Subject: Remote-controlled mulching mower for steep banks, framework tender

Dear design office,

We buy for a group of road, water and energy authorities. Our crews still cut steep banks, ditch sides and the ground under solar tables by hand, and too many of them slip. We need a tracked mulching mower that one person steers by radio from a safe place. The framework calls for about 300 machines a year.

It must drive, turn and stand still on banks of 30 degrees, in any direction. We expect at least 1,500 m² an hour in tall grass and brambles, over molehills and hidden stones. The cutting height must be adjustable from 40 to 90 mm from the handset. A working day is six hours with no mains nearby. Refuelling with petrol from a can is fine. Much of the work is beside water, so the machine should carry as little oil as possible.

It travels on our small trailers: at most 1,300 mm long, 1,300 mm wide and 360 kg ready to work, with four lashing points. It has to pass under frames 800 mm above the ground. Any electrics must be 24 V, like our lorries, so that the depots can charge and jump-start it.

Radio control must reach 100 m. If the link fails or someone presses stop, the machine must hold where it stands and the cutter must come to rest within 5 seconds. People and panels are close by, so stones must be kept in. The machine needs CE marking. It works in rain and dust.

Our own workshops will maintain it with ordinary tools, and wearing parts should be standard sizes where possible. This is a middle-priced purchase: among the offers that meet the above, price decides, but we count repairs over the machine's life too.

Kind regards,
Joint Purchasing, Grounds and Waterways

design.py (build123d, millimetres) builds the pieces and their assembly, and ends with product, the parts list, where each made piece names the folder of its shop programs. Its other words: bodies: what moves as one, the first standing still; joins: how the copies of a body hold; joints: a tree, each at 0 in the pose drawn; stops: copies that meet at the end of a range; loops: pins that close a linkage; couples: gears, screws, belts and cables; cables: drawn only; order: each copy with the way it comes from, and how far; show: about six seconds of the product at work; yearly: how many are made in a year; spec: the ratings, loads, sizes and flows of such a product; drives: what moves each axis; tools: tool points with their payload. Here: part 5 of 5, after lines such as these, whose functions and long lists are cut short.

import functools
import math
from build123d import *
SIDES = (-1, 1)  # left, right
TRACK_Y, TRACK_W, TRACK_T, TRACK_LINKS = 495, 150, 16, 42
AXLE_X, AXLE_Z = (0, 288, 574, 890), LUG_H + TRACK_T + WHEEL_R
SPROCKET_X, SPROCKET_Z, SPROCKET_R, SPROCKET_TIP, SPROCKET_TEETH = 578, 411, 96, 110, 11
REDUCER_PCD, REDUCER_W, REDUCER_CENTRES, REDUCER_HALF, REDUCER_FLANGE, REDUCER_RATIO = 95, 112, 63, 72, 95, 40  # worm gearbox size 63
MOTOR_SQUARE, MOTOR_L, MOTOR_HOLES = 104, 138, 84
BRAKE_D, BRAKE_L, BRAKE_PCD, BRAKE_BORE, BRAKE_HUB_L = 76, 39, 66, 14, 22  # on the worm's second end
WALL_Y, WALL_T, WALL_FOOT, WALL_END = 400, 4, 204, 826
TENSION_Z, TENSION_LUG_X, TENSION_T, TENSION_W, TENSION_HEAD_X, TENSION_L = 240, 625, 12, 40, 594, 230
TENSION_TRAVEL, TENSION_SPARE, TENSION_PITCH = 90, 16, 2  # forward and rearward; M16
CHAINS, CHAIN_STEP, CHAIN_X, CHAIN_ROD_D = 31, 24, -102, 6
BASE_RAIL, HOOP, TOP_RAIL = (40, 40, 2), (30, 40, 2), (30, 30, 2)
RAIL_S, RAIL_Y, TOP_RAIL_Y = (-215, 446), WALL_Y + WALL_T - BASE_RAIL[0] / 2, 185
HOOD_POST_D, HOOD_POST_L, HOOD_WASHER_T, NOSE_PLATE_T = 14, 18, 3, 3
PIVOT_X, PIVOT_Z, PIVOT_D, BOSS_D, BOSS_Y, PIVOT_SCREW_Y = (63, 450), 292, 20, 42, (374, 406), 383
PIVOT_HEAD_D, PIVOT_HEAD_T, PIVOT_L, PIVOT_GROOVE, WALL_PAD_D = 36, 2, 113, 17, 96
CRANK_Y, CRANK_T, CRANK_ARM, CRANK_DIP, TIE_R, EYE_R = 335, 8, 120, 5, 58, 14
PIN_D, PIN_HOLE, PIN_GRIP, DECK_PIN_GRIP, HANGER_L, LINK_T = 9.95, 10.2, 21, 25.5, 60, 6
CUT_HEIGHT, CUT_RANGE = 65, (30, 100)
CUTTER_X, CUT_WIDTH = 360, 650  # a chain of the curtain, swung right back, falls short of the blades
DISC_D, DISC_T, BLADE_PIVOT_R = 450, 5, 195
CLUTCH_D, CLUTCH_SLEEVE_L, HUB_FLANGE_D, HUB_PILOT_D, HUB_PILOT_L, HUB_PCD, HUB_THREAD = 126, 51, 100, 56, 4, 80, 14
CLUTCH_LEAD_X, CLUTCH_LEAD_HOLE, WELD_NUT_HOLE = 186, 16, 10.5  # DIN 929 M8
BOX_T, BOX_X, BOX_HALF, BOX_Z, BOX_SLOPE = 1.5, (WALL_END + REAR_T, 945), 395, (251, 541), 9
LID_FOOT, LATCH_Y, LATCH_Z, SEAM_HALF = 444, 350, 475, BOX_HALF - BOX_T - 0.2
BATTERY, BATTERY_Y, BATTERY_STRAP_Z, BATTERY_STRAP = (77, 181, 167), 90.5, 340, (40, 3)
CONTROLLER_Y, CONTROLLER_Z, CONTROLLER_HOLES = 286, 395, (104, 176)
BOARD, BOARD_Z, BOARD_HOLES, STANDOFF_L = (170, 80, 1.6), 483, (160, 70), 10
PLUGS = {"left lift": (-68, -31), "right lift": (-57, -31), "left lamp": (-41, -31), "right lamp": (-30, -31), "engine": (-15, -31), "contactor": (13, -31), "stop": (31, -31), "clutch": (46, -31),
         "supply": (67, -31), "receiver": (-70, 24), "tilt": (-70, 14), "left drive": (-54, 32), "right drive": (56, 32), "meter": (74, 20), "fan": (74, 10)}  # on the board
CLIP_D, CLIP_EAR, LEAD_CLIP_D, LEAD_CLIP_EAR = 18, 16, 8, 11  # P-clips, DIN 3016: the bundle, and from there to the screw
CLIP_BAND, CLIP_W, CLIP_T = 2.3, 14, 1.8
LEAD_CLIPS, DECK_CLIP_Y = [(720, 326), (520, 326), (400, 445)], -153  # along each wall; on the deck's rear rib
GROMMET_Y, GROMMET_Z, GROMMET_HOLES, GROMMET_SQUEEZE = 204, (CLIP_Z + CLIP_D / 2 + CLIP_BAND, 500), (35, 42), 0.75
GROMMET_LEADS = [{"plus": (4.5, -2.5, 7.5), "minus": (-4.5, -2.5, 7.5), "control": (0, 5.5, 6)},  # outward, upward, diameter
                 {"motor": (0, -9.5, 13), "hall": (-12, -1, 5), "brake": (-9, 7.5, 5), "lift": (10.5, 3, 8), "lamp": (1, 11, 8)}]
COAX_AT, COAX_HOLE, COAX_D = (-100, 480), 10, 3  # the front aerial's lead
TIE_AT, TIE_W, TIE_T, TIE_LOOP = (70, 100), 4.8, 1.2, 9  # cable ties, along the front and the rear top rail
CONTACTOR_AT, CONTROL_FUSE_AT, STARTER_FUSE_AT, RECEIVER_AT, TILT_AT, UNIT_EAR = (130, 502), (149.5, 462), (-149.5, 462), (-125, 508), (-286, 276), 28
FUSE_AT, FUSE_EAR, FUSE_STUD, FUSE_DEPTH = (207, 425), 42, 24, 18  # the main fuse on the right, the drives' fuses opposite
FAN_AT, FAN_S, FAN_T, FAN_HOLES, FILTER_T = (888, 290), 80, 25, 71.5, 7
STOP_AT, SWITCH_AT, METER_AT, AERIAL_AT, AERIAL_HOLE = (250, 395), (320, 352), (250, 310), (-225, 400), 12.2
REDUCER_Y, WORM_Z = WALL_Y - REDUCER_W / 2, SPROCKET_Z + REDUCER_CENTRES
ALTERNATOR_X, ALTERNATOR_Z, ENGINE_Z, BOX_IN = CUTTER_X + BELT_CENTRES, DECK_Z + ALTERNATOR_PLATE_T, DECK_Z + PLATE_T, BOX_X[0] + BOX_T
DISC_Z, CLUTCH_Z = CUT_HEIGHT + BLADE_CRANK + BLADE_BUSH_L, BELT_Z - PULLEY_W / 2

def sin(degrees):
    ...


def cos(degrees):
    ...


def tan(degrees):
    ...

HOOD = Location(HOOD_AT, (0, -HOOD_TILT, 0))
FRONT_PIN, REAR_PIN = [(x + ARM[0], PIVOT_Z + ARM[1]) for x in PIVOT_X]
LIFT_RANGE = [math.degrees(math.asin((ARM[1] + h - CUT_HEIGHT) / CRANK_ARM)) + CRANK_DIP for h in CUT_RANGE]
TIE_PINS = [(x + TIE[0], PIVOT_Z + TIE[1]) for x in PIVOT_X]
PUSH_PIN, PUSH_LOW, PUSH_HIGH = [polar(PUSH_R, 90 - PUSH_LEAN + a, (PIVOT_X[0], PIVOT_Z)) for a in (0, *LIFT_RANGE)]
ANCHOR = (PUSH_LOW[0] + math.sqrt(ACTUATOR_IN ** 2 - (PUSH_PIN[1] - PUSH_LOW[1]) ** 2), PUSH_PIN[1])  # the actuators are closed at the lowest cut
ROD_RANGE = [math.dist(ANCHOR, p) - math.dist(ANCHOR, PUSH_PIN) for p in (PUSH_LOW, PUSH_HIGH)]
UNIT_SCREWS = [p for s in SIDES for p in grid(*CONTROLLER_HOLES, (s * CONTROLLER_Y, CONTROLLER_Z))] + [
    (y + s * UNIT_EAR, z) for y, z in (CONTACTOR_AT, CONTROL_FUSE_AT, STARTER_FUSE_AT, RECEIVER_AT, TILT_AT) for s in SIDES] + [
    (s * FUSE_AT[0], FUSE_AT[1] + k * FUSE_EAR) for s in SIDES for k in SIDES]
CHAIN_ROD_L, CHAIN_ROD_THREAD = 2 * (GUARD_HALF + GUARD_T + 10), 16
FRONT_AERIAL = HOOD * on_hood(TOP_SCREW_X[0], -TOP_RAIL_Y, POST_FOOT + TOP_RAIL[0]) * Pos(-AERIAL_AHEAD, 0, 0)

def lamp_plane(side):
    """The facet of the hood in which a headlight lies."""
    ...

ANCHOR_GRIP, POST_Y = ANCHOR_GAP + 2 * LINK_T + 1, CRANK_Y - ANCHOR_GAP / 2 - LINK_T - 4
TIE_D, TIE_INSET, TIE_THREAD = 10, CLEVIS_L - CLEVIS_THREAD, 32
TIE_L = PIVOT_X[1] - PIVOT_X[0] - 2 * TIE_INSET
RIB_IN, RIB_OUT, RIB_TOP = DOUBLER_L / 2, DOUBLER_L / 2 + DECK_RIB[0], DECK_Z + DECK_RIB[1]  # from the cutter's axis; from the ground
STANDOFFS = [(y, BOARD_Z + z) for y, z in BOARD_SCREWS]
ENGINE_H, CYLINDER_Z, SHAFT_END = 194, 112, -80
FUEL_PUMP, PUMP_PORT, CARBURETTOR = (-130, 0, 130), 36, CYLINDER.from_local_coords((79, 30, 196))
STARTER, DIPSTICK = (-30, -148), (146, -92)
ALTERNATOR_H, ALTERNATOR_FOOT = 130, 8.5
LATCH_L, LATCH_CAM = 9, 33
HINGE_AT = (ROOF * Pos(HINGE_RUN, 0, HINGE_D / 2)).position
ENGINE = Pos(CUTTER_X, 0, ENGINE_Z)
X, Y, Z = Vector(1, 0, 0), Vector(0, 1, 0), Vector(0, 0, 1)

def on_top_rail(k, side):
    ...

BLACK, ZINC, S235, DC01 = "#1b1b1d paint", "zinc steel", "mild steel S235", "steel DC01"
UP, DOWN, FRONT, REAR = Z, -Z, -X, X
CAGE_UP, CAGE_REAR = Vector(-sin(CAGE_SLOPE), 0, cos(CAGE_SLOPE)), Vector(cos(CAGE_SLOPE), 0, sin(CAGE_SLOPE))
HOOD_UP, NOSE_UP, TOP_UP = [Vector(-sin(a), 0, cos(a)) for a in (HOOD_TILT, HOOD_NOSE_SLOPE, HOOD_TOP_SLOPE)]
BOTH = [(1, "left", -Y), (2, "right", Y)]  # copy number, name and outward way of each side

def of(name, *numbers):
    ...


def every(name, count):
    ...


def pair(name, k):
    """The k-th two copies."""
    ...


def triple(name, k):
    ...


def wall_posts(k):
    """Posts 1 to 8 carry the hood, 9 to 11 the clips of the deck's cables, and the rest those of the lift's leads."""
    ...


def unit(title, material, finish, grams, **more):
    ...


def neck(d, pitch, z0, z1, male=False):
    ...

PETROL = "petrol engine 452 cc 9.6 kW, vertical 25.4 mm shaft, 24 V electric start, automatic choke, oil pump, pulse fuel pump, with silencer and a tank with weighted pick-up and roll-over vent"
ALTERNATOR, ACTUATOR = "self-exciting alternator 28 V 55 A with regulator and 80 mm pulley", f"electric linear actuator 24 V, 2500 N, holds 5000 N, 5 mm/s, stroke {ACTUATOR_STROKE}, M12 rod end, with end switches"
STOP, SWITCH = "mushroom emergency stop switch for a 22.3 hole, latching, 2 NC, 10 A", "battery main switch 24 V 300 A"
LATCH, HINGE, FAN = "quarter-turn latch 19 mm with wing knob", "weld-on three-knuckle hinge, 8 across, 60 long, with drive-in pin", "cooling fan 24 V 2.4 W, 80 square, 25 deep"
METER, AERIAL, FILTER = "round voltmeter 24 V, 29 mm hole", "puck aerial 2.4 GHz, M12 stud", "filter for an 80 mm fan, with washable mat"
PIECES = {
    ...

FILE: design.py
    "Starter": unit(PETROL, "steel", "black paint", 1700),
    "Air cleaner": unit(PETROL, "PA6", "black plastic", 800),
    "Fuel tank": unit(PETROL, "HDPE", "dark grey plastic", 3200),  # full
    "Fuel pump": unit(PETROL, "PA6", "black plastic", 70),
    "Silencer": unit(PETROL, "stainless steel", "steel", 2000),
    "Pipe clamp": unit("exhaust sleeve clamp 32 x 32", "stainless steel", "steel", 45),
    "Alternator stator": unit(ALTERNATOR, "aluminium, steel and copper", "aluminium", 2800),
    "Alternator rotor": unit(ALTERNATOR, "steel", "steel", 2200),
    **{f"{side} headlight": unit(f"LED headlight 24 V 12 W with plug, {side.lower()}", "aluminium", "chrome", 130) for side in ("Left", "Right")},
    **{f"{side} lens": unit(f"LED headlight 24 V 12 W with plug, {side.lower()}", "PC", "clear", 10) for side in ("Left", "Right")},
    "Hinge roof half": unit(HINGE, S235, BLACK, 13),
    "Hinge lid half": unit(HINGE, S235, BLACK, 54),
    "Hinge pin": unit(HINGE, "stainless steel", "steel", 6),
    "Latch barrel": unit(LATCH, "zinc", "chrome", 14, threads=neck(19, 1, 0, -LATCH_L, True)),
    "Latch knob": unit(LATCH, "zinc", "chrome", 30),
    "Latch cam": unit(LATCH, "steel", ZINC, 10),
    "Latch nut": unit(LATCH, "steel", ZINC, 5, threads=neck(19, 1, 0, 4)),
    "Battery": unit("AGM starter battery 12 V 20 Ah, for alternator charging", "ABS and lead", "dark grey plastic", 6000),
    "Motor controller": unit("brushless motor controller 24 V, 60 A, 120 A peak, Hall inputs, enable input, 1.5 A brake output", "aluminium", "aluminium", 900),
    "Contactor": unit("DC contactor 24 V 300 A, with mirror contact", "PBT-GF30", "black plastic", 430),
    "Main fuse": unit("bolt-down fuses 250 A and 80 A in a twin holder", "PBT-GF30", "black plastic", 110),
    "Drive fuse": unit("two bolt-down fuses 80 A in a twin holder", "PBT-GF30", "black plastic", 110),
    "Control fuse": unit("blade fuse 10 A in a stud holder", "PBT-GF30", "black plastic", 40),
    "Starter fuse": unit("bolt-down fuse 80 A in its holder", "PBT-GF30", "black plastic", 60),
    "Receiver": unit("radio receiver 2.4 GHz 5 V, 6 channels, two aerials in diversity, fail-safe", "ABS", "black plastic", 20),
    "Tilt sensor": unit("tilt sensor 5 V, switching at 50 degrees", "ABS", "blue plastic", 45),
    "Fan frame": unit(FAN, "PBT-GF30", "black plastic", 44),
    "Fan rotor": unit(FAN, "PBT-GF30", "dark grey plastic", 30),
    "Filter frame": unit(FILTER, "ABS", "black plastic", 18),
    "Filter mat": unit(FILTER, "foam", "dark grey plastic", 1),
    "Stop button": unit(STOP, "PA6", "yellow plastic", 14, threads=neck(22, 1.5, -13, -0.5, True)),
    "Stop button head": unit(STOP, "PA6", "red plastic", 14),
    "Stop button nut": unit(STOP, "PA6", "grey plastic", 4, threads=neck(22, 1.5, 0, 4)),
    "Stop contacts": unit(STOP, "PA6", "grey plastic", 28),
    "Main switch": unit(SWITCH, "PA6", "black plastic", 150, threads=neck(22, 1.5, 0, 12, True)),
    "Main switch nut": unit(SWITCH, "brass", "nickel", 8, threads=neck(22, 1.5, 0, 4)),
    "Main switch key": unit(SWITCH, "PA6", "red plastic", 8),
    "Voltmeter": unit(METER, "ABS", "black plastic", 22, threads=neck(28.5, 1.5, 0, -30, True)),
    "Voltmeter nut": unit(METER, "ABS", "black plastic", 3, threads=neck(28.5, 1.5, 0, 4)),
    "Aerial": unit(AERIAL, "ASA", "black plastic", 35, threads=neck(12, 1, 0, -12, True)),
    "Aerial nut": unit(AERIAL, "brass", "nickel", 4, threads=neck(12, 1, 0, 4)),
}
PIECES["Chain rod"]["threads"] = neck(6, 1, 0, CHAIN_ROD_THREAD, True) + neck(6, 1, CHAIN_ROD_L, CHAIN_ROD_L - CHAIN_ROD_THREAD, True)
PIECES["Tie rod"]["threads"] = neck(10, 1.5, 0, TIE_THREAD, True) + neck(10, 1.5, TIE_L, TIE_L - TIE_THREAD, True)


def idler_parts(k):
    """What stands still in the rear idler of side k."""
    return of("Axle", 4 * k) + of("Bearing spacer", 4 * k) + pair("Wheel bearing inner", 4 * k) + pair("Idler spacer", k) + pair("Slot washer", k) + pair("Axle spring washer", 6 + k) + pair("Axle bolt", 6 + k)


def pin(n):
    """Pins 1 and 2 hang the deck's front, 3 to 6 its rear, 7 and 8 hold the actuators' forks, and 9 to 12 the tie rods."""
    return f"Deck pin-{n}" if n <= 8 else f"Link pin-{n - 8}"


def washers(*numbers):
    return [c for n in numbers if n <= 8 for c in pair("Pin washer", n)]


def pinned(*numbers):
    return [pin(n) for n in numbers] + washers(*numbers) + of("Pin clip", *numbers)

BODIES = {
    "chassis": of("Side wall", 1),
    "front shaft": of("Lift tube", 1) + every("Front crank", 2) + pair("Lift bush", 1) + pinned(7, 8),
    "deck": [f"{name}-1" for name in ("Deck", "Engine doubler", "Rear flap", "Flap strip", "Engine block", "Engine shroud", "Starter", "Air cleaner", "Fuel tank", "Fuel pump", "Silencer", "Tail pipe", "Pipe clamp",
                                      "Alternator plate", "Alternator stator", "V-belt", "Belt guard", "Guard end", "Baffle", "Baffle rim", "Clutch stop", "Clutch field", "Deck grommet")]
    + pinned(1, 2) + ["Hood post-11", "Cable clip-3", "Clip screw-3"]  # the alternator's plate slides 14 each way to tension the belt
    + [c for name, count in (("Skid", 2), ("Engine rib", 2), ("Deck rib", 2), ("Front lug", 4), ("Rear lug", 2), ("Flap bolt", 5), ("Flap nut", 5), ("Engine bolt", 4), ("Lock washer", 4), ("Alternator bolt", 2),
                             ("Alternator washer", 2), ("Plate washer", 4), ("Plate bolt", 4), ("Plate nut", 4), ("Guard bolt", 4), ("Guard nut", 4)) for c in every(name, count)],
    "cutter": [f"{name}-1" for name in ("Crankshaft", "Engine key", "Engine pulley", "Clutch rotor", "Clutch hub", "Crankshaft washer", "Crankshaft bolt", "Cutter disc")]  # the clutch is engaged
    + every("Disc bolt", 4) + of("Lock washer", 5, 6, 7, 8) + every("Blade bush", 2) + every("Blade bolt", 2) + every("Blade nut", 2),
    "alternator": of("Alternator rotor", 1),
    "lid": of("Lid", 1) + every("Hinge lid half", 2) + every("Latch barrel", 2) + every("Latch nut", 2),
    "fan": of("Fan rotor", 1),
    "stop button": of("Stop button head", 1),
    "main switch": of("Main switch key", 1),
    **{f"wheel {k}": of("Wheel", k) + pair("Wheel bearing outer", k) + of("Wheel circlip", k) for k in range(1, 9)},
}
JOINTS, LOOPS, COUPLES, STOPS, DRIVES = [], [], [], [], []
NUT_TURNS = 360 * TENSION_TRAVEL / TENSION_PITCH


def joint(name, kind, on, at, axis, moves=None, **more):
    JOINTS.append({"name": name, "type": kind, "on": on, "moves": moves or name, "at": at, "axis": axis, **more})


joint("lift", "hinge", "chassis", (PIVOT_X[0], 0, PIVOT_Z), -Y, "front shaft", range=LIFT_RANGE)
joint("deck", "hinge", "front shaft", (FRONT_PIN[0], 0, FRONT_PIN[1]), -Y)
joint("cutter", "hinge", "deck", (CUTTER_X, 0, ENGINE_Z), DOWN)  # clockwise from above, so the cut tightens the crankshaft bolt
joint("alternator", "hinge", "deck", (ALTERNATOR_X, 0, ALTERNATOR_Z), DOWN)
joint("lid", "hinge", "chassis", HINGE_AT, -Y, range=[0, 105], after={"left latch": 90, "right latch": 90}, holds_by="hand")
joint("fan", "hinge", "chassis", (*FAN_AT, BOX_Z[0] + FAN_T / 2), Z)
joint("stop button", "slide", "chassis", (BOX_X[1] + 39, *STOP_AT), -X, range=[0, 5], holds_by=of("Stop button head", 1) + of("Stop button", 1))
joint("main switch", "hinge", "chassis", (BOX_X[1] + 10.5, *SWITCH_AT), X, range=[0, 90], holds_by=of("Main switch key", 1) + of("Main switch", 1))
COUPLES.append({"follows": "alternator", "drive": "cutter", "between": ["Alternator rotor-1", "Engine pulley-1"], "belt": "V-belt-1"})
STOPS.append({"joint": "lift", "at": LIFT_RANGE[0], "between": ["Front crank-1", "Deck rib-1"]})
# Governed to 2800 rpm: 95 m/s at the tips. Without current the clutch parts the cutter's 0.18 kg m2 from the engine, and its 15 N m brake stops it in 3.5 s.
# The board starts it softly: it holds the clutch's current to a slip of 20 N m, and eases that off below 2500 rpm; the cutter is up to speed in 2.6 s, for 7.7 kJ in the clutch.
DRIVES.append({"joint": "cutter", "by": ["Engine block-1", "Crankshaft-1"], "rated": 25, "peak": 28, "speed": 2800 * 6, "brake": True})

for k, side, out in BOTH:
    y, idler = out.Y, 4 * k
    BODIES |= {
        f"{side} sprocket": [f"{name}-{k}" for name in ("Sprocket", "Drive shaft", "Reducer key", "Drive bearing inner", "Sprocket spacer", "Sprocket washer", "Sprocket spring washer", "Sprocket screw",
                                                        "Shaft circlip", "Worm wheel")] + pair("Sprocket key", k),
        f"{side} rotor": of("Motor rotor", k) + of("Worm", k) + of("Brake rotor", k),
        f"{side} tensioner": [f"{name}-{k}" for name in ("Tension fork", "Fork post", "Fork shoe", "Tension screw", "Post nut")] + of("Jam nut", k, k + 2) + idler_parts(k),
        f"{side} tension nut": of("Tension nut", k),
        f"{side} rear crank": of("Crank hub", k) + of("Rear crank", k) + of("Lift bush", k + 2, k + 4),
        f"{side} hanger": pair("Hanger link", k) + pinned(k + 2, k + 4),
        f"{side} tie rod": of("Tie rod", k) + pair("Clevis", k) + pair("Clevis nut", k) + pinned(k + 8, k + 10),
        f"{side} actuator": of("Actuator housing", k),
        f"{side} lift rod": of("Actuator rod", k) + of("Rod fork", k),
        f"{side} latch": of("Latch knob", k) + of("Latch cam", k),
        f"blade {k}": of("Blade", k)}
    joint(f"{side} sprocket", "hinge", "chassis", (SPROCKET_X, y * TRACK_Y, SPROCKET_Z), -Y)
    joint(f"{side} rotor", "hinge", "chassis", (SPROCKET_X, y * REDUCER_Y, WORM_Z), X)
    # The axle's two bolts are slackened first and clamp it afterwards; the rearward spare is only used as the track stretches
    joint(f"{side} tensioner", "slide", "chassis", (AXLE_X[3], y * TRACK_Y, AXLE_Z), X, range=[-TENSION_TRAVEL, 0], after={f"{side} tension nut": NUT_TURNS},
          holds_by=[f"Tension nut-{k}", f"Tension lug-{k}"])
    joint(f"{side} tension nut", "screw", f"{side} tensioner", (TENSION_LUG_X, y * TRACK_Y, TENSION_Z), X, pitch=TENSION_PITCH, range=[0, NUT_TURNS])
    joint(f"{side} rear crank", "hinge", "chassis", (PIVOT_X[1], y * CRANK_Y, PIVOT_Z), -Y)
    joint(f"{side} hanger", "hinge", f"{side} rear crank", (REAR_PIN[0], y * CRANK_Y, REAR_PIN[1]), -Y)
    joint(f"{side} tie rod", "hinge", "front shaft", (TIE_PINS[0][0], y * CRANK_Y, TIE_PINS[0][1]), -Y)
    joint(f"{side} actuator", "hinge", "chassis", (ANCHOR[0], y * CRANK_Y, ANCHOR[1]), -Y)
    joint(f"{side} lift rod", "slide", f"{side} actuator", (ANCHOR[0], y * CRANK_Y, ANCHOR[1]), -X, range=ROD_RANGE)
    joint(f"{side} latch", "hinge", "lid", (BOX_X[1], y * LATCH_Y, LATCH_Z), X * y, range=[0, 90], holds_by=[f"Latch knob-{k}", f"Latch barrel-{k}"])
    joint(f"blade {k}", "hinge", "cutter", (CUTTER_X - y * BLADE_PIVOT_R, 0, CUT_HEIGHT), Z, holds_by="load")
    LOOPS += [{"between": [f"{side} tie rod", f"{side} rear crank"], "at": (TIE_PINS[1][0], y * CRANK_Y, TIE_PINS[1][1]), "axis": Y},
              {"between": [f"{side} hanger", "deck"], "at": (REAR_PIN[0], y * CRANK_Y, REAR_PIN[1] - HANGER_L), "axis": Y},
              {"between": [f"{side} lift rod", "front shaft"], "at": (PUSH_PIN[0], y * CRANK_Y, PUSH_PIN[1]), "axis": Y}]  # the deck's 110 N m keeps this pin seated in the end of its slot
    COUPLES += [{"follows": f"{side} rotor", "drive": f"{side} sprocket", "ratio": REDUCER_RATIO, "between": [f"Worm-{k}", f"Worm wheel-{k}"], "unit": True}]
    STOPS.append({"joint": f"{side} tensioner", "at": -TENSION_TRAVEL, "between": [f"Tension nut-{k}", f"Tension lug-{k}"]})
    for n, x in enumerate(AXLE_X, idler - 3):
        joint(f"wheel {n}", "hinge", f"{side} tensioner" if n == idler else "chassis", (x, y * TRACK_Y, AXLE_Z), -Y)
        drive, driver = (f"{side} sprocket", f"Sprocket-{k}") if n == idler - 3 else (f"wheel {idler - 3}", f"Wheel-{idler - 3}")
        COUPLES.append({"follows": f"wheel {n}", "drive": drive, "between": [f"Wheel-{n}", driver], "belt": f"Track-{k}"})
    # 1200 W at 3000 rpm is 3.8 N m; 40:1 at 75% gives 115, and 3 km/h (3.5 on the alternator's 28 V).
    # The worm runs back at 67%, so a 35 degree bank puts 1.6 N m on it; the spring brake holds 4.
    # The actuators push along their rods; each is listed by what it gives at the lift's shaft
    DRIVES += [{"joint": f"{side} sprocket", "by": [f"Motor stator-{k}", f"Motor rotor-{k}"], "rated": 115, "peak": 230, "speed": 450, "brake": True},
               {"joint": "lift", "by": [f"Actuator housing-{k}", f"Actuator rod-{k}"], "rated": 265, "peak": 265, "speed": 2.4}]  # 2500 N and 5 mm/s on a lever of 100 to 120

JOINS = []


def join(kind, first, *others):
    JOINS.extend([first, other, kind] for group in others for other in ([group] if isinstance(group, str) else group))


# MAG fillet and butt welds, laid by hand in jigs
for k, side, out in BOTH:
    beam, chin, rail = [f"{side.title()} {name}-1" for name in ("beam", "chin", "base rail")]
    join("weld", f"Side wall-{k}", every("Cross tube", 2), "Rear wall-1", beam, chin, of("Cheek", k), pair("Gusset", k), of("Doubler", k), of("Cheek stay", k), of("Pivot boss", k, k + 2), of("Wall pad", k, k + 2, k + 4), of("Cage pad", k, k + 2),
         pair("Deck stop", k))
    join("weld", f"Actuator post-{k}", pair("Post lug", k))
    join("weld", f"Beam web-{k}", beam, of("Beam plate", k))
    for n, stub in enumerate(of("Pivot boss", k, k + 2) + of("Actuator post", k)):
        join("weld", f"Wall pad-{k + 2 * n}", stub)
    join("weld", beam, of("Beam plate", k), pair("Gusset", k), pair("Tower rib", k), pair("Tie-down loop", k), of("Tension lug", k), of("Doubler", k))
    join("weld", f"Doubler-{k}", pair("Tower rib", k))
    join("weld", f"Beam plate-{k}", triple("Axle saddle", 2 * k - 1))
    join("weld", beam, triple("Axle saddle", 2 * k))
    join("weld", f"Side wall-{k}", wall_posts(k))
    join("weld", f"Nose cap-{k}", "Nose tube-1", chin)
    join("weld", f"Cheek-{k}", chin, of("Cheek backing", k))
    join("weld", "Front guard-1", of("Guard side", k))
    join("weld", f"Fork post-{k}", of("Tension fork", k), of("Fork shoe", k))
    join("weld", "Lift tube-1", of("Front crank", k))
    join("weld", f"Crank hub-{k}", of("Rear crank", k))
    join("weld", rail, "Cage tie-1", of("Front stub", k), of("Middle leg", k), of("Rear leg", k), of("Cage tab", k, k + 2))
    join("weld", f"Front leg-{k}", of("Front stub", k), of("Hoop shoulder", k))
    join("weld", f"Hoop shoulder-{k + 2}", of("Middle leg", k))
    join("weld", f"Rear shoulder-{k}", of("Rear leg", k))
    join("weld", "Hoop top-1", of("Hoop shoulder", k), of("Front top rail", k), of("Hood rail", k))
    join("weld", "Hoop top-2", of("Hoop shoulder", k + 2), of("Front top rail", k), of("Rear top rail", k))
    join("weld", "Hoop top-3", of("Rear shoulder", k), of("Rear top rail", k))
    join("weld", f"Hood rail-{k}", pair("Hood post", k + 2))
    join("weld", "Box-1", of("Hinge roof half", k))
    join("press", f"Hinge roof half-{k}", of("Hinge pin", k))
    join("weld", "Lid-1", of("Hinge lid half", k))
    join("weld", f"Deck rib-{k}", every("Engine rib", 2))
    join("tie", f"Front top rail-{k}", of("Cable tie", k))
    join("tie", f"Rear top rail-{k}", of("Cable tie", k + 2))
    join("crimp", rail, of("Rivet nut", k))
    join("glue", "Hood-1", f"{side.title()} headlight-1")
    join("press", f"Crank hub-{k}", of("Lift bush", k + 2, k + 4))
    join("press", f"Drive shaft-{k}", of("Drive bearing inner", k))
join("weld", "Cage tie-1", every("Crush sleeve", 4))
join("weld", "Cross tube-1", "Front guard-1")
join("weld", "Cross tube-2", "Rear wall-1", of("Hood post", 9, 10))
join("weld", "Nose plate-1", "Nose tube-1", every("Hood post", 4))
join("weld", "Hood rail-1", "Aerial tab-1")
join("weld", "Baffle-1", "Baffle rim-1")
join("weld", "Deck-1", "Baffle-1", every("Skid", 2), "Engine doubler-1", every("Deck rib", 2), every("Engine rib", 2), every("Front lug", 4), every("Rear lug", 2), "Clutch stop-1", every("Plate nut", 4), pair("Guard nut", 2))
join("weld", "Engine doubler-1", pair("Guard nut", 1))
join("weld", "Deck rib-1", every("Front lug", 4))
join("weld", "Deck rib-2", every("Rear lug", 2), "Hood post-11")
join("weld", "Belt guard-1", "Guard end-1")
join("weld", "Box-1", "Lid gutter-1")
join("glue", "Lid gutter-1", "Lid seal-1", every("Side seal", 2))
join("glue", "Rear panel-1", "Lap seal-1", "Panel seal-1")
join("press", "Lid gutter-1", every("Panel nut", 4))
join("glue", "Battery strap-1", every("Battery pad", 4))
join("glue", "Battery clamp-1", pair("Battery pad", 3))
join("press", "Lift tube-1", pair("Lift bush", 1))
join("press", "Rear wall-1", every("Unit nut", len(UNIT_SCREWS)), every("Battery nut", 4), every("Lower grommet", 2), every("Upper grommet", 2), "Aerial grommet-1")
join("press", "Deck-1", "Deck grommet-1")
join("press", "Box-1", every("Standoff", len(STANDOFFS)))
join("linked", "Chain rod-1", every("Chain", CHAINS))
join("clamp", "Pipe clamp-1", "Tail pipe-1", "Silencer-1")
for k in range(1, 9):
    join("press", f"Wheel-{k}", pair("Wheel bearing outer", k))


def put(copies, way=None, travel=40):
    return {"put": [copies] if isinstance(copies, str) else copies, **({"from": way, "travel": travel} if way else {})}


def group(name, *steps):
    return {"group": name, "steps": list(steps)}


def each_side(*steps):
    """Steps (piece, travel) or (piece, travel, way), on the left and then on the right; without a way the piece comes from outside."""
    return [put(name(k) if callable(name) else of(name, k), way[0] if way else out, travel) for k, _, out in BOTH for name, travel, *way in steps]


def wheel_group(k):
    out, fork = -Y if k < 5 else Y, k % 4 == 0
    spacers = pair("Idler spacer", k // 4) if fork else pair("Wheel spacer", k - k // 4)
    inboard, outboard = [of("Wheel bearing inner", n) + of("Wheel bearing outer", n) for n in (2 * k - 1, 2 * k)]
    return group(f"wheel {k}", put(f"Wheel-{k}"), put(inboard, out, 90), put(f"Bearing spacer-{k}", out, 75), put(outboard, out, 55), put(f"Wheel circlip-{k}", out, 40),
                 *[put(f"@fork {k // 4}", FRONT, 130)] * fork, put(spacers[0], -out, 60), put(spacers[1], out, 60), put(f"Axle-{k}", out, 150))


def led(copies, *path, **more):
    """The way from its place outward, in several straight moves."""
    return {**put(copies), "path": list(path), **more}


def pin_steps(*numbers):
    return [step for n in numbers for step in (led(pin(n), (Y if n % 2 else -Y) * 34, UP * 260), put(f"Pin clip-{n}", UP, 16))]


def beam_group(k, side, out):
    return group(f"{side} beam", put(f"{side.title()} beam-1"), put(triple("Axle saddle", 2 * k), -out, 20), put(f"Beam web-{k}", -out, 20), put(f"Beam plate-{k}", DOWN, 170),
                 led(triple("Axle saddle", 2 * k - 1), out * 30, DOWN * 120))


# The wheels slide in from the beam's front, low enough to pass the saddles, and are lifted into their own; the idler comes from the rear in its fork.
WHEEL_WAYS = [(3, DOWN * 22, FRONT * 730), (2, DOWN * 22, FRONT * 440), (1, DOWN * 22, FRONT * 160), (4, REAR * 250)]
ORDER = [
    group("rear wall", put("Rear wall-1"), put(every("Unit nut", len(UNIT_SCREWS)) + every("Battery nut", 4), FRONT, 10)),
    put("Side wall-1"), put(every("Cross tube", 2), Y), put("Side wall-2", Y), put("@rear wall", REAR), put(of("Hood post", 9, 10), UP, 340),
    *[led(of("Wall pad", k, k + 2, k + 4), -out * 20, UP * 330) for k, _, out in BOTH], *[put(pair("Deck stop", k), -out, 30) for k, _, out in BOTH],
    *[step for k, _, out in BOTH for step in (group(f"post {k}", put(f"Actuator post-{k}"), put(f"Post lug-{2 * k}", -out, 45), put(f"Post lug-{2 * k - 1}", -out, 20)), led(f"@post {k}", -out * 20, UP * 250))],
    *each_side((lambda k: of("Pivot boss", k, k + 2), 60), ("Cheek stay", 60, UP), (lambda k: of("Cage pad", k, k + 2), 30, CAGE_UP)),
    *[step for k, side, out in BOTH for step in (beam_group(k, side, out), put(f"@{side} beam", out), led(wall_posts(k), -out * 100, UP * 400))],
    *each_side(("Doubler", 180), (lambda k: pair("Tower rib", k), 180), (lambda k: pair("Gusset", k), 180), ("Tension lug", 60, UP), (lambda k: pair("Tie-down loop", k), 40, UP)),
    group("guard", put("Front guard-1"), *each_side(("Guard side", 20))), put("@guard", FRONT, 150),
    group("nose", put("Nose tube-1"), *each_side(("Nose cap", 20)), put("Nose plate-1", NOSE_UP), put(every("Hood post", 4), NOSE_UP), put("Left chin-1", -Y), put("Right chin-1", Y), put(every("Cheek", 2), UP),
          put(every("Cheek backing", 2), UP)),
    put("@nose", FRONT, 320),

    put("Curtain bar-1", DOWN, 80), put(every("Curtain bolt", 5), FRONT, 20), put(every("Curtain nut", 5), REAR, 15),
    put(every("Chain", CHAINS), DOWN, 20), put("Chain rod-1", Y, 800), *each_side(("Chain rod nut", 15)),

    *[group(f"fork {k}", put(f"Tension fork-{k}"), put(f"Fork post-{k}", FRONT), put(f"Fork shoe-{k}", FRONT)) for k in (1, 2)],
    *[step for first in (0, 4) for n, *way in WHEEL_WAYS for step in (wheel_group(first + n), led(f"@wheel {first + n}", *way))],
    put(of("Axle washer", 2, 4, 6, 7, 9, 11) + of("Slot washer", 2, 3), -Y, 12), put(of("Axle washer", 1, 3, 5, 8, 10, 12) + of("Slot washer", 1, 4), Y, 12),
    *[step for name, travel in (("Axle spring washer", 12), ("Axle bolt", 40))
      for step in (put(of(name, 2, 4, 6, 7, 9, 11, 14, 15), -Y, travel), put(of(name, 1, 3, 5, 8, 10, 12, 13, 16), Y, travel))],
    put(every("Tension nut", 2) + of("Jam nut", 3, 4), UP),
    *[step for k in (1, 2) for step in (group(f"tension screw {k}", put(f"Tension screw-{k}"), put(f"Jam nut-{k}", REAR, TENSION_L)), put(f"@tension screw {k}", FRONT, 205))],
    put(every("Post nut", 2), REAR, 25),
    *[step for k, _, out in BOTH for step in (led(triple("Lead clip", k), -out * 100, UP * 400), led(triple("Clip screw", k + 1), -out * 100, UP * 400))],

    group("disc", put("Cutter disc-1"), put(every("Blade", 2), DOWN), put(every("Blade bush", 2), DOWN), put(every("Blade bolt", 2), DOWN), put(every("Blade nut", 2), UP)),
    group("alternator", put("Alternator plate-1"), put(["Alternator stator-1", "Alternator rotor-1"], UP),
          put(every("Alternator washer", 2), UP, 140), put(every("Alternator bolt", 2), UP, 140)),
    group("shaft", put("Lift tube-1"), *each_side(("Front crank", 45), ("Lift bush", 25))),
    *[group(f"crank {k}", put(f"Crank hub-{k}"), put(f"Rear crank-{k}", out, 45), put(f"Lift bush-{k + 2}", out, 25), put(f"Lift bush-{k + 4}", -out, 25)) for k, _, out in BOTH],
    *[group(f"tie rod {k}", put(f"Tie rod-{k}"), put(f"Clevis nut-{2 * k - 1}", FRONT), put(f"Clevis nut-{2 * k}", REAR), put(f"Clevis-{2 * k - 1}", FRONT), put(f"Clevis-{2 * k}", REAR)) for k in (1, 2)],
    group("belt guard", put("Belt guard-1"), put("Guard end-1", FRONT)),
    group("deck", put("Deck-1"), put(["Baffle-1", "Clutch stop-1"] + every("Plate nut", 4), DOWN, 120), put("Baffle rim-1", DOWN), put(every("Skid", 2), DOWN, 70),
          put("Engine doubler-1", UP), put(every("Deck rib", 2), UP), put(every("Engine rib", 2), UP),
          put(every("Front lug", 4) + every("Rear lug", 2) + every("Guard nut", 4) + ["Hood post-11"], UP), put(["Deck grommet-1", "Cable clip-3"], UP), put("Clip screw-3", UP),
          put("Rear flap-1", REAR), put("Flap strip-1", REAR), put(every("Flap bolt", 5), REAR), led(every("Flap nut", 5), FRONT * 15, DOWN * 100),
          put("@shaft", UP, 60), put(washers(1, 2), UP, 30), *pin_steps(1, 2), put(every("Hanger link", 4), UP, 60), put(washers(5, 6), REAR, 30), *pin_steps(5, 6),
          put("@crank 1", UP, 60), put("@crank 2", UP, 60), put(washers(3, 4), UP, 30), *pin_steps(3, 4),
          put("@tie rod 1", UP, 80), put("@tie rod 2", UP, 80), *pin_steps(9, 10, 11, 12),
          put("@alternator", UP, 180), put(every("Plate washer", 4), UP, 160), put(every("Plate bolt", 4), UP, 160),
          put([f"{name}-1" for name in ("Engine block", "Crankshaft", "Engine shroud", "Starter", "Air cleaner", "Fuel tank", "Fuel pump", "Silencer")], UP, 320),
          put("Engine key-1", REAR, 8), put("Engine pulley-1", DOWN, 80), {"put": ["V-belt-1"], "in_place": "wound"}, put(every("Lock washer", 4), DOWN),
          put(every("Engine bolt", 4), DOWN), put(["Clutch field-1", "Clutch rotor-1", "Clutch hub-1"], DOWN, 90), put("Crankshaft washer-1", DOWN), put("Crankshaft bolt-1", DOWN, 60),
          put("@belt guard", DOWN, 120), put(every("Guard bolt", 4), DOWN), put("@disc", DOWN, 60), put(of("Lock washer", 5, 6, 7, 8), DOWN), put(every("Disc bolt", 4), DOWN)),
    put("@deck", DOWN, 560), led(pair("Pivot shim", 1), UP * 40, REAR * 110, UP * 250), put(pair("Pivot shim", 2), UP, 300),
    *each_side((lambda k: of("Pivot pin", k, k + 2), PIVOT_L + 5)), led(of("Pivot set screw", 1, 2), UP * 16, REAR * 120, UP * 250), put(of("Pivot set screw", 3, 4), UP, 16),
    *[led(f"Pivot circlip-{k}", -out * 12, UP * 300) for k, _, out in BOTH],
    *[step for k, _, out in BOTH for step in (group(f"actuator {k}", put(of("Actuator housing", k) + of("Actuator rod", k)), put(f"Rod fork-{k}", FRONT, 20)), put(f"@actuator {k}", UP, 250),
                                              led(f"Anchor pin-{k}", out * (ANCHOR_GRIP + 4), UP * 250))],
    put(of("Pin clip", 13, 14), UP, 16), put(washers(7, 8), UP, 30), *pin_steps(7, 8),

    group("gutter", put("Lid gutter-1"), put(every("Panel nut", 4), FRONT, 10)),
    group("box", put("Box-1"), put("@gutter", Vector(cos(BOX_SLOPE), 0, -sin(BOX_SLOPE)), 130), put(every("Hinge roof half", 2), UP), put(every("Standoff", len(STANDOFFS)), FRONT, 15),
          put(["Fan frame-1", "Fan rotor-1"], REAR, 120), led(of("Fan nut", 1, 3), -Y * 20, REAR * 120), led(of("Fan nut", 2, 4), Y * 20, REAR * 120),
          put(["Filter frame-1", "Filter mat-1"], DOWN), put(every("Fan screw", 4), DOWN)),
    put("@box", REAR), put(every("Box bolt", 4), REAR, 130), led(every("Box nut", 4), FRONT * 60, UP * 350), put(every("Lower grommet", 2) + every("Upper grommet", 2) + ["Aerial grommet-1"], REAR, 130),
    put(every("Cable clip", 2), UP, 320), put(every("Clip screw", 2), UP, 320),

    *[step for k, _, out in BOTH for step in (
        group(f"gearmotor {k}", put([f"{name}-{k}" for name in ("Reducer case", "Worm wheel", "Worm")]), put(of("Motor stator", k) + of("Motor rotor", k), REAR, 50),
              put(of("Motor screw", *range(4 * k - 3, 4 * k + 1)), REAR, 140), put(f"Reducer stay-{k}", FRONT), put(pair("Stay bolt", k), FRONT, 20),
              put(of("Brake body", k) + of("Brake rotor", k), FRONT), put(triple("Brake screw", k), FRONT, 50)),
        led(f"@gearmotor {k}", -out * 100, UP * 300), put(f"Bearing housing-{k}", out, 70), put(of("Housing screw", *range(4 * k - 3, 4 * k + 1)), out, 90),
        group(f"drive shaft {k}", put(f"Drive shaft-{k}"), put(of("Drive bearing inner", k) + of("Drive bearing outer", k), out, 90), put(f"Reducer key-{k}", REAR, 15)),
        put(f"@drive shaft {k}", out, 220), put(f"Drive circlip-{k}", out, 70), led(f"Shaft circlip-{k}", -out * 20, UP * 200),
        put(f"Stay washer-{k}", out), put(f"Stay screw-{k}", out), led(f"Stay nut-{k}", -out * 15, FRONT * 40, UP * 200),
        put(f"Sprocket spacer-{k}", out, 70), put(f"Sprocket key-{2 * k - 1}", REAR, 15), put(f"Sprocket key-{2 * k}", FRONT, 15),
        put(f"Sprocket-{k}", out, 70), put(f"Sprocket washer-{k}", out), put(f"Sprocket spring washer-{k}", out), put(f"Sprocket screw-{k}", out))],
    {"put": every("Track", 2), "in_place": "wound"},

    put(every("Motor controller", 2) + ["Contactor-1", "Main fuse-1", "Drive fuse-1", "Control fuse-1", "Starter fuse-1", "Receiver-1", "Tilt sensor-1", "Control board-1"], REAR, 130),
    put(every("Unit screw", len(UNIT_SCREWS)) + every("Board screw", len(STANDOFFS)), REAR, 130),
    group("clamp", put("Battery clamp-1"), put(pair("Battery pad", 3), DOWN)), put("@clamp", REAR, 130), put(of("Battery screw", 3, 4), REAR, 130), *each_side(("Battery", 120, REAR)),
    group("strap", put("Battery strap-1"), put(every("Battery pad", 4), UP)), put("@strap", REAR, 120), put(of("Battery screw", 1, 2), REAR, 130),
    put(["Lid seal-1"] + every("Side seal", 2), UP + REAR),
    group("lid", put("Lid-1"), put(every("Hinge lid half", 2), UP), *[put(of("Latch barrel", k) + of("Latch knob", k), REAR) for k in (1, 2)], put(every("Latch nut", 2), FRONT, 15)),
    led("@lid", REAR * 15, UP * 100), *each_side(("Hinge pin", 70)), *[led(f"Latch cam-{k}", FRONT * 12, -out * 20, DOWN * 55, REAR * 50) for k, _, out in BOTH],
    group("panel", put("Rear panel-1"), put("Panel seal-1", FRONT), put("Lap seal-1", REAR), put(["Stop button-1", "Stop button head-1"], REAR), put(["Voltmeter-1", "Aerial-1"], REAR), put("Main switch-1", FRONT),
          put(["Stop button nut-1", "Voltmeter nut-1", "Aerial nut-1"], FRONT), put("Stop contacts-1", FRONT), put("Main switch nut-1", REAR), put("Main switch key-1", REAR)),
    led("@panel", REAR * 1.5, DOWN * 16, REAR * 60), put(every("Panel screw", 4), REAR),

    group("cage", put("Cage tie-1"), put(every("Crush sleeve", 4), -CAGE_REAR, 45), put("Left base rail-1", -Y), put("Right base rail-1", Y), *[put(of("Cage tab", k, k + 2), -out) for k, _, out in BOTH],
          put(every("Front stub", 2) + every("Middle leg", 2) + every("Rear leg", 2), CAGE_UP), put(every("Front leg", 2), CAGE_UP),
          put(every("Hoop shoulder", 4) + every("Rear shoulder", 2), CAGE_UP), put(every("Hoop top", 3), CAGE_UP), put(every("Front top rail", 2) + every("Rear top rail", 2), CAGE_UP),
          put(every("Hood rail", 2), CAGE_UP), put(of("Hood post", 5, 6, 7, 8), TOP_UP), put("Aerial tab-1", -TOP_UP), *each_side(("Rivet nut", 20)),
          put("Aerial-2", TOP_UP), put("Aerial nut-2", -TOP_UP),
          put(every("Cage strap", 2), CAGE_REAR), put(every("Tie bolt", 4), CAGE_REAR, 60), put(of("Strap nut", 1, 2, 3, 4), -CAGE_REAR, 20)),
    put("@cage", UP, 200), put(every("Cage bolt", 4), CAGE_UP, 25), *[led(of("Cage nut", k, k + 2), CAGE_UP * -14, -out * 45, UP * 250) for k, _, out in BOTH],
    put(every("Strap bolt", 4), REAR, 22), led(of("Strap nut", 5, 6, 7, 8), FRONT * 110, UP * 200),
    put("Pipe clamp-1", UP, 150), put("Tail pipe-1", UP, 150), {"put": every("Cable tie", 4), "in_place": "tied"},
    put(of("Rubber washer", 1, 2, 3, 4), NOSE_UP), put(of("Rubber washer", 5, 6, 7, 8), TOP_UP), *each_side((lambda k: of("Rubber washer", k + 8), 20)),
    group("hood", put("Hood-1"), *[put([f"{side} headlight-1", f"{side} lens-1"], -HOOD_UP) for side in ("Left", "Right")]), put("@hood", HOOD_UP, 200),
    *[step for name in ("Hood washer", "Hood screw") for step in (put(of(name, 1, 2, 3, 4), NOSE_UP), put(of(name, 5, 6, 7, 8), TOP_UP))], *each_side(("Skirt washer", 20), ("Skirt screw", 30)),
]

RED, SLEEVE, GREY = "red plastic", "black rubber", "grey plastic"


def cable(d, finish, *corners, onto=None):
    """Straight from corner to corner, and bent round each at 3.2 diameters; onto = (body, n): that body carries the last n corners."""
    corners = [Vector(c) for c in corners]
    ways = [(b - a).normalized() for a, b in zip(corners, corners[1:])]
    bodies = [onto[0] if onto and k >= len(corners) - onto[1] else "chassis" for k in range(len(corners))]
    points = [[bodies[0], corners[0], ways[0]]]
    for body, corner, before, after in zip(bodies[1:], corners[1:], ways, ways[1:]):
        run = max(3.2 * d * tan(before.get_angle(after) / 2), 1.5 * d)
        points += [[body, corner - before * run, before]] * ((corner - before * run - points[-1][1]).dot(before) > 3) + [[body, corner + after * run, after]]
    if (corners[-1] - points[-1][1]).dot(ways[-1]) < 3 and len(points) > 1:
        points.pop()
    return {"d": d, "finish": finish, "through": points + [[bodies[-1], corners[-1], ways[-1]]]}


def across(a, b, lane):
    """From one terminal in the box to another, by a lane that lies so far back."""
    return a, (lane, *a[1:]), (lane, *b[1:]), b


def plug(name):
    return BOX_X[0] + STANDOFF_L + BOARD[2] + 6, PLUGS[name][0], BOARD_Z + PLUGS[name][1]


def terminal(at, depth, side):
    return BOX_IN + depth + 8, at[0] + side * 11, at[1]


def drive_terminal(side, k):
    """Counted from the middle: plus, minus and the three phases."""
    return BOX_IN + 54, side * (CONTROLLER_Y - 40 + 20 * k), CONTROLLER_Z + 68


def fuse_stud(k, side=1):
    """From below, on the right: the alternator's fuse, the battery's bar, the main fuse. On the left: the left drive's fuse, the contactor's bar, the right drive's fuse."""
    return BOX_IN + FUSE_DEPTH + 8, side * FUSE_AT[0], FUSE_AT[1] + k * FUSE_STUD


def through_wall(side, lead, *xs):
    level = int(lead in GROMMET_LEADS[1])
    dy, dz, _ = GROMMET_LEADS[level][lead]
    return [(x, side * (GROMMET_Y + dy), GROMMET_Z[level] + dz) for x in xs]


def tied(k, side, y=0):
    return [(on_top_rail(k, side) * Pos(TIE_AT[k] + run, y, -TOP_RAIL[0] / 2 - TIE_LOOP / 2)).position for run in (24, -24)]


def to_starter(lead):
    """Out through the left grommet and its clip, over a bow, and through the deck's clip to the starter's foot, 90 under the tank."""
    dy, dz, _ = GROMMET_LEADS[0][lead]
    y, z = DECK_CLIP_Y - dy, RIB_TOP + HOOD_POST_L + CLIP_D / 2 + CLIP_BAND + dz
    return *through_wall(-1, lead, 765), (745, -195 - dy, 400 + dz), (620, y, 380 + dz), (575, y, z), (460, y, z), (410, y, z + 24), (CUTTER_X + STARTER[0] + 35, y, z + 24)


POLE_X, POLE_Z = BOX_IN + 60, BOX_Z[0] + BOX_T + BATTERY[2] + 5.5
MINUS, MIDDLE, PLUS = [(POLE_X, y, POLE_Z) for y in (-BATTERY_Y - 70, 70 - BATTERY_Y, BATTERY_Y + 70)]
LINE_IN, LINE_OUT, STARTER_IN, LANE = terminal(CONTACTOR_AT, 56, 1), terminal(CONTACTOR_AT, 56, -1), terminal(STARTER_FUSE_AT, 24, 1), 926
PUMP, TANK_OUTLET, JET = [Vector(p) + ENGINE.position for p in (FUEL_PUMP, (FUEL_PUMP[0], -190, ENGINE_H - 6), CARBURETTOR - Z * 20)]
HOSE_BEND, HOSE_BOW, HOSE_DROP = 62, 84, 60  # from the pump: toward the cylinder, ahead and down

#   24 V battery: two 12 V 20 Ah blocks in series, with no tap; 250 A fuse, 300 A main switch, 300 A contactor, 35 mm2, for 127 A rated and 249 A peak.
#   28 V alternator: 55 A, 16 mm2, through its own 80 A fuse to the battery's bar, so that switching off never parts it from the batteries.
#     Mowing takes 20 to 40 A; the batteries make up the rest on climbs and in turns.
#   24 V drives: from the contactor by 35 mm2 to two 80 A fuses, and from each by 16 mm2 to its controller, 60 A and for seconds 120 A.
#   24 V starter: from that 35 mm2 lead through an 80 A fuse, 45 A for seconds, 16 mm2; dead once stopped or switched off. Its solenoid, 1.5 A, is fused on the engine.
#   24 V control: from the contactor's input stud by 6 mm2 to the 10 A fuse beside it, then 1.5 mm2 to the board, 9 A. 5 V, 1 A: the board's converter.
# Each track motor: its controller's three phases (3 x 10 mm2) and Hall inputs (5 cores); speed, direction and enable come from the board.
# Each track brake, 0.83 A: its controller's brake output (2 cores), which is on only while it is enabled and driving.
# Blade clutch, 2.2 A: a relay fed from the contactor's coil circuit, and a MOSFET with a shunt that ramps its current (2 cores, in the outer ways of a three-way plug). The ignition's pulses give the engine's speed.
# Lift actuators, 2.5 A each: a 7.5 A fuse, a relay that the stop opens, and a current-limited bridge for each; their end switches are inside. Headlights, 0.5 A each: one relay.
# Engine: a relay for the starter's solenoid, and one whose resting contact earths the ignition. Fan and voltmeter: straight on 24 V control.
# Receiver and tilt sensor: 5 V and one signal each, to both processors. The receiver takes the better of two aerials, one on the rear panel and one under the hood (coax).
# There are two stop channels, each through one contact of the stop button (4 cores), and either alone stops everything:
#   the main processor holds the contactor's relay, and with it the drives' supply and the clutch;
#   a guard processor and two 0.2 s monoflops hold the guard relay, which feeds the controllers' enable and the coils of all other relays.
#   That relay drops on the handset's stop, a lost link, a tilt, or when either processor hangs: all three brakes close, the lift stands and the engine dies.
#   Both relays and the contactor's mirror contact (4 cores with its coil) are read back, and the handset can arm the machine again only once all three have opened.
CABLES = [
    cable(10, SLEEVE, MIDDLE, (POLE_X, -MIDDLE[1], POLE_Z)),
    cable(10, RED, PLUS, (POLE_X, *FUSE_AT), fuse_stud(0)),
    cable(10, RED, fuse_stud(1), (LANE - 4, *fuse_stud(1)[1:]), (LANE - 4, FUSE_AT[0], SWITCH_AT[1]), (LANE - 4, SWITCH_AT[0] - 22, SWITCH_AT[1])),
    cable(10, RED, (LANE + 2, SWITCH_AT[0], SWITCH_AT[1] + 22), (LANE + 2, SWITCH_AT[0], 514), (LANE + 2, 200, 514), (LANE + 2, *LINE_IN[1:]), LINE_IN),
    cable(10, RED, *across(LINE_OUT, STARTER_IN, 932)),
    cable(10, RED, *across(STARTER_IN, fuse_stud(0, -1), 912)),
    *[cable(7.5, RED, *across(fuse_stud(s, -1), drive_terminal(s, 0), LANE - 6)) for s in SIDES],
    *[cable(7.5, SLEEVE, *across(MINUS, drive_terminal(s, 1), LANE)) for s in SIDES],
    cable(5, RED, *across(LINE_IN, terminal(CONTROL_FUSE_AT, 24, 1), 912)),
    cable(3.5, RED, *across(terminal(CONTROL_FUSE_AT, 24, -1), plug("supply"), 880)),
    cable(3.5, SLEEVE, *across(MINUS, plug("supply"), 914)),
    cable(5, GREY, plug("contactor"), (876, *plug("contactor")[1:]), (876, 80, CONTACTOR_AT[1]), (876, CONTACTOR_AT[0] - 22, CONTACTOR_AT[1])),
    cable(5, GREY, plug("stop"), (906, *plug("stop")[1:]), (906, STOP_AT[0] - 5, 440), (906, STOP_AT[0] - 5, STOP_AT[1] + 19)),
    cable(3, GREY, plug("meter"), (904, *plug("meter")[1:]), (904, 218, 478), (896, 218, METER_AT[1]), (896, *METER_AT), (BOX_X[1] - 30, *METER_AT)),
    cable(3, GREY, plug("fan"), (908, *plug("fan")[1:]), (908, 222, 470), (FAN_AT[0], 222, 266), (FAN_AT[0], FAN_AT[1] - FAN_S / 2, 266)),
    cable(3.5, GREY, *across(plug("receiver"), terminal(RECEIVER_AT, 16, 1), 874)),

    cable(3.5, GREY, plug("tilt"), (916, *plug("tilt")[1:]), (916, -230, 490), (916, *terminal(TILT_AT, 20, 1)[1:]), terminal(TILT_AT, 20, 1)),
    cable(COAX_D, SLEEVE, (BOX_X[1] - 12, *AERIAL_AT), (900, *AERIAL_AT), (900, *terminal(RECEIVER_AT, 16, -1)[1:]), terminal(RECEIVER_AT, 16, -1)),
    cable(COAX_D, SLEEVE, *across(terminal(RECEIVER_AT, 16, 0), (770, *COAX_AT), 882), (735, 11 - TOP_RAIL_Y, 604), *tied(1, -1, 11), (590, -168, 594), (520, -168, 590), *tied(0, -1, 11),
          (300, 11 - TOP_RAIL_Y, 568), *[(FRONT_AERIAL * Pos(x, 0, z)).position for x, z in ((130, -6), (60, -10), (30, -30), (0, -30), (0, -12))]),
    # To the deck: each through a clip, and with a bow of slack for the deck's travel
    cable(7.5, RED, *across(fuse_stud(-1), *through_wall(1, "plus", 765), 884), (755, 170, 430),
          (ALTERNATOR_X + 24, 20, 430), (ALTERNATOR_X + 24, 20, ALTERNATOR_Z + ALTERNATOR_H + 14), onto=("deck", 2)),
    cable(7.5, SLEEVE, *across(MINUS, *through_wall(1, "minus", 765), LANE + 6), (745, 150, 418),
          (ALTERNATOR_X + 24, -20, 418), (ALTERNATOR_X + 24, -20, ALTERNATOR_Z + ALTERNATOR_H + 14), onto=("deck", 2)),
    cable(6, GREY, plug("clutch"), (898, *plug("clutch")[1:]), (898, 196, 440), *through_wall(1, "control", 898, 772), (758, 180, 442), (640, 110, 410), (CUTTER_X + CLUTCH_LEAD_X, 0, 330),
          (CUTTER_X + CLUTCH_LEAD_X, 0, CLUTCH_Z - 7), (CUTTER_X + CLUTCH_D / 2, 0, CLUTCH_Z - 7), onto=("deck", 4)),
    cable(7.5, RED, *across(terminal(STARTER_FUSE_AT, 24, -1), to_starter("plus")[0], 922), *to_starter("plus")[1:], onto=("deck", 5)),
    cable(7.5, SLEEVE, *across(MINUS, to_starter("minus")[0], LANE + 6), *to_starter("minus")[1:], onto=("deck", 5)),
    cable(6, GREY, plug("engine"), (898, *plug("engine")[1:]), (898, -GROMMET_Y, 445), *through_wall(-1, "control", 898), *to_starter("control"), onto=("deck", 5)),
    # Fuel hoses: from the tank to the pump, and on to the carburettor in a bow that keeps off the cylinder's fins
    cable(8, SLEEVE, TANK_OUTLET, (PUMP.X, TANK_OUTLET.Y, PUMP.Z), PUMP - Y * PUMP_PORT, onto=("deck", 3)),
    cable(8, SLEEVE, PUMP + Y * PUMP_PORT, PUMP + Y * HOSE_BEND, PUMP + (-HOSE_BOW, HOSE_BEND, -HOSE_DROP), (JET.X, JET.Y, PUMP.Z - HOSE_DROP), JET, onto=("deck", 5)),
]
for s, side in zip(SIDES, ("left", "right")):
    lamp, lead_y, rear = HOOD * Location(lamp_plane(s)), s * (REDUCER_Y - MOTOR_SQUARE / 2 - 16), SPROCKET_X + REDUCER_FLANGE
    brake_x, wall_y, low, high = SPROCKET_X - REDUCER_HALF - 26, s * (WALL_Y - HOOD_POST_L - LEAD_CLIP_D / 2 - CLIP_BAND), LEAD_CLIPS[0][1], LEAD_CLIPS[2][1]
    CABLES += [
        cable(13, SLEEVE, *across(drive_terminal(s, 3), *through_wall(s, "motor", rear + 80), LANE + 2), (rear + 80, lead_y, WORM_Z)),
        cable(5, GREY, (866, s * (CONTROLLER_Y - 60), 456), (866, through_wall(s, "hall", 0)[0][1], 456), *through_wall(s, "hall", 866, rear + 102), (rear + 102, lead_y, WORM_Z + 8)),
        cable(5, GREY, (874, s * (CONTROLLER_Y - 60), 468), (874, through_wall(s, "brake", 0)[0][1], 468), *through_wall(s, "brake", 874, rear + 60), (rear, lead_y, WORM_Z + 12),
              (brake_x, lead_y, WORM_Z), (brake_x, s * (REDUCER_Y - BRAKE_D / 2), WORM_Z)),
        cable(3.5, GREY, plug(f"{side} drive"), (862, *plug(f"{side} drive")[1:]), (886, s * 90, 512), (904, s * 100, 490), (904, s * 180, 478), (890, s * 240, 500), (860, s * 300, 496),
              (860, s * 300, CONTROLLER_Z + 80)),
        cable(8, SLEEVE, *across(plug(f"{side} lift"), *through_wall(s, "lift", 795), 912), (795, s * 262, low), (795, wall_y, low),  # along the wall in three clips, 50 from the exhaust
              (478, wall_y, low), (432, wall_y, high), (346, wall_y, high), (320, s * CRANK_Y, ANCHOR[1] + 36), (ANCHOR[0] - 4, s * CRANK_Y, ANCHOR[1] + 36), onto=(f"{side} actuator", 1)),
        cable(8, SLEEVE, *across(plug(f"{side} lamp"), *through_wall(s, "lamp", 750), 904), (720, s * TOP_RAIL_Y, 600), *tied(1, s), (590, s * 180, 594), (520, s * 180, 590), *tied(0, s),
              (300, s * TOP_RAIL_Y, 568), (190, s * 304, 520), (lamp * Pos(0, 0, -86)).position, (lamp * Pos(0, 0, -26)).position)]

product = {
    "name": "Tracked mulching mower", "yearly": 300,
    "pieces": PIECES, "bodies": BODIES, "joins": JOINS, "joints": JOINTS, "loops": LOOPS, "couples": COUPLES, "stops": STOPS, "drives": DRIVES, "order": ORDER, "cables": CABLES,
    "tools": [{"on": "Cutter disc-1", "at": (CUTTER_X, 0, CUT_HEIGHT), "payload_kg": 0}],
    "show": [{"move": {"lift": 16, "cutter": 720}, "seconds": 1}, {"light": True, "move": {"lift": -10, "cutter": 1800}, "seconds": 1},
             {"move": {"left sprocket": 360, "right sprocket": 360, "cutter": 4320}, "seconds": 2, "steady": True},
             {"move": {"left sprocket": 540, "right sprocket": 180, "cutter": 5400}, "seconds": 1}, {"move": {"lift": 16, "cutter": 6120}, "seconds": 1}],
    "spec": {"size": [1180, 1180, 700], "grams": 295000, "volts": 24},
}
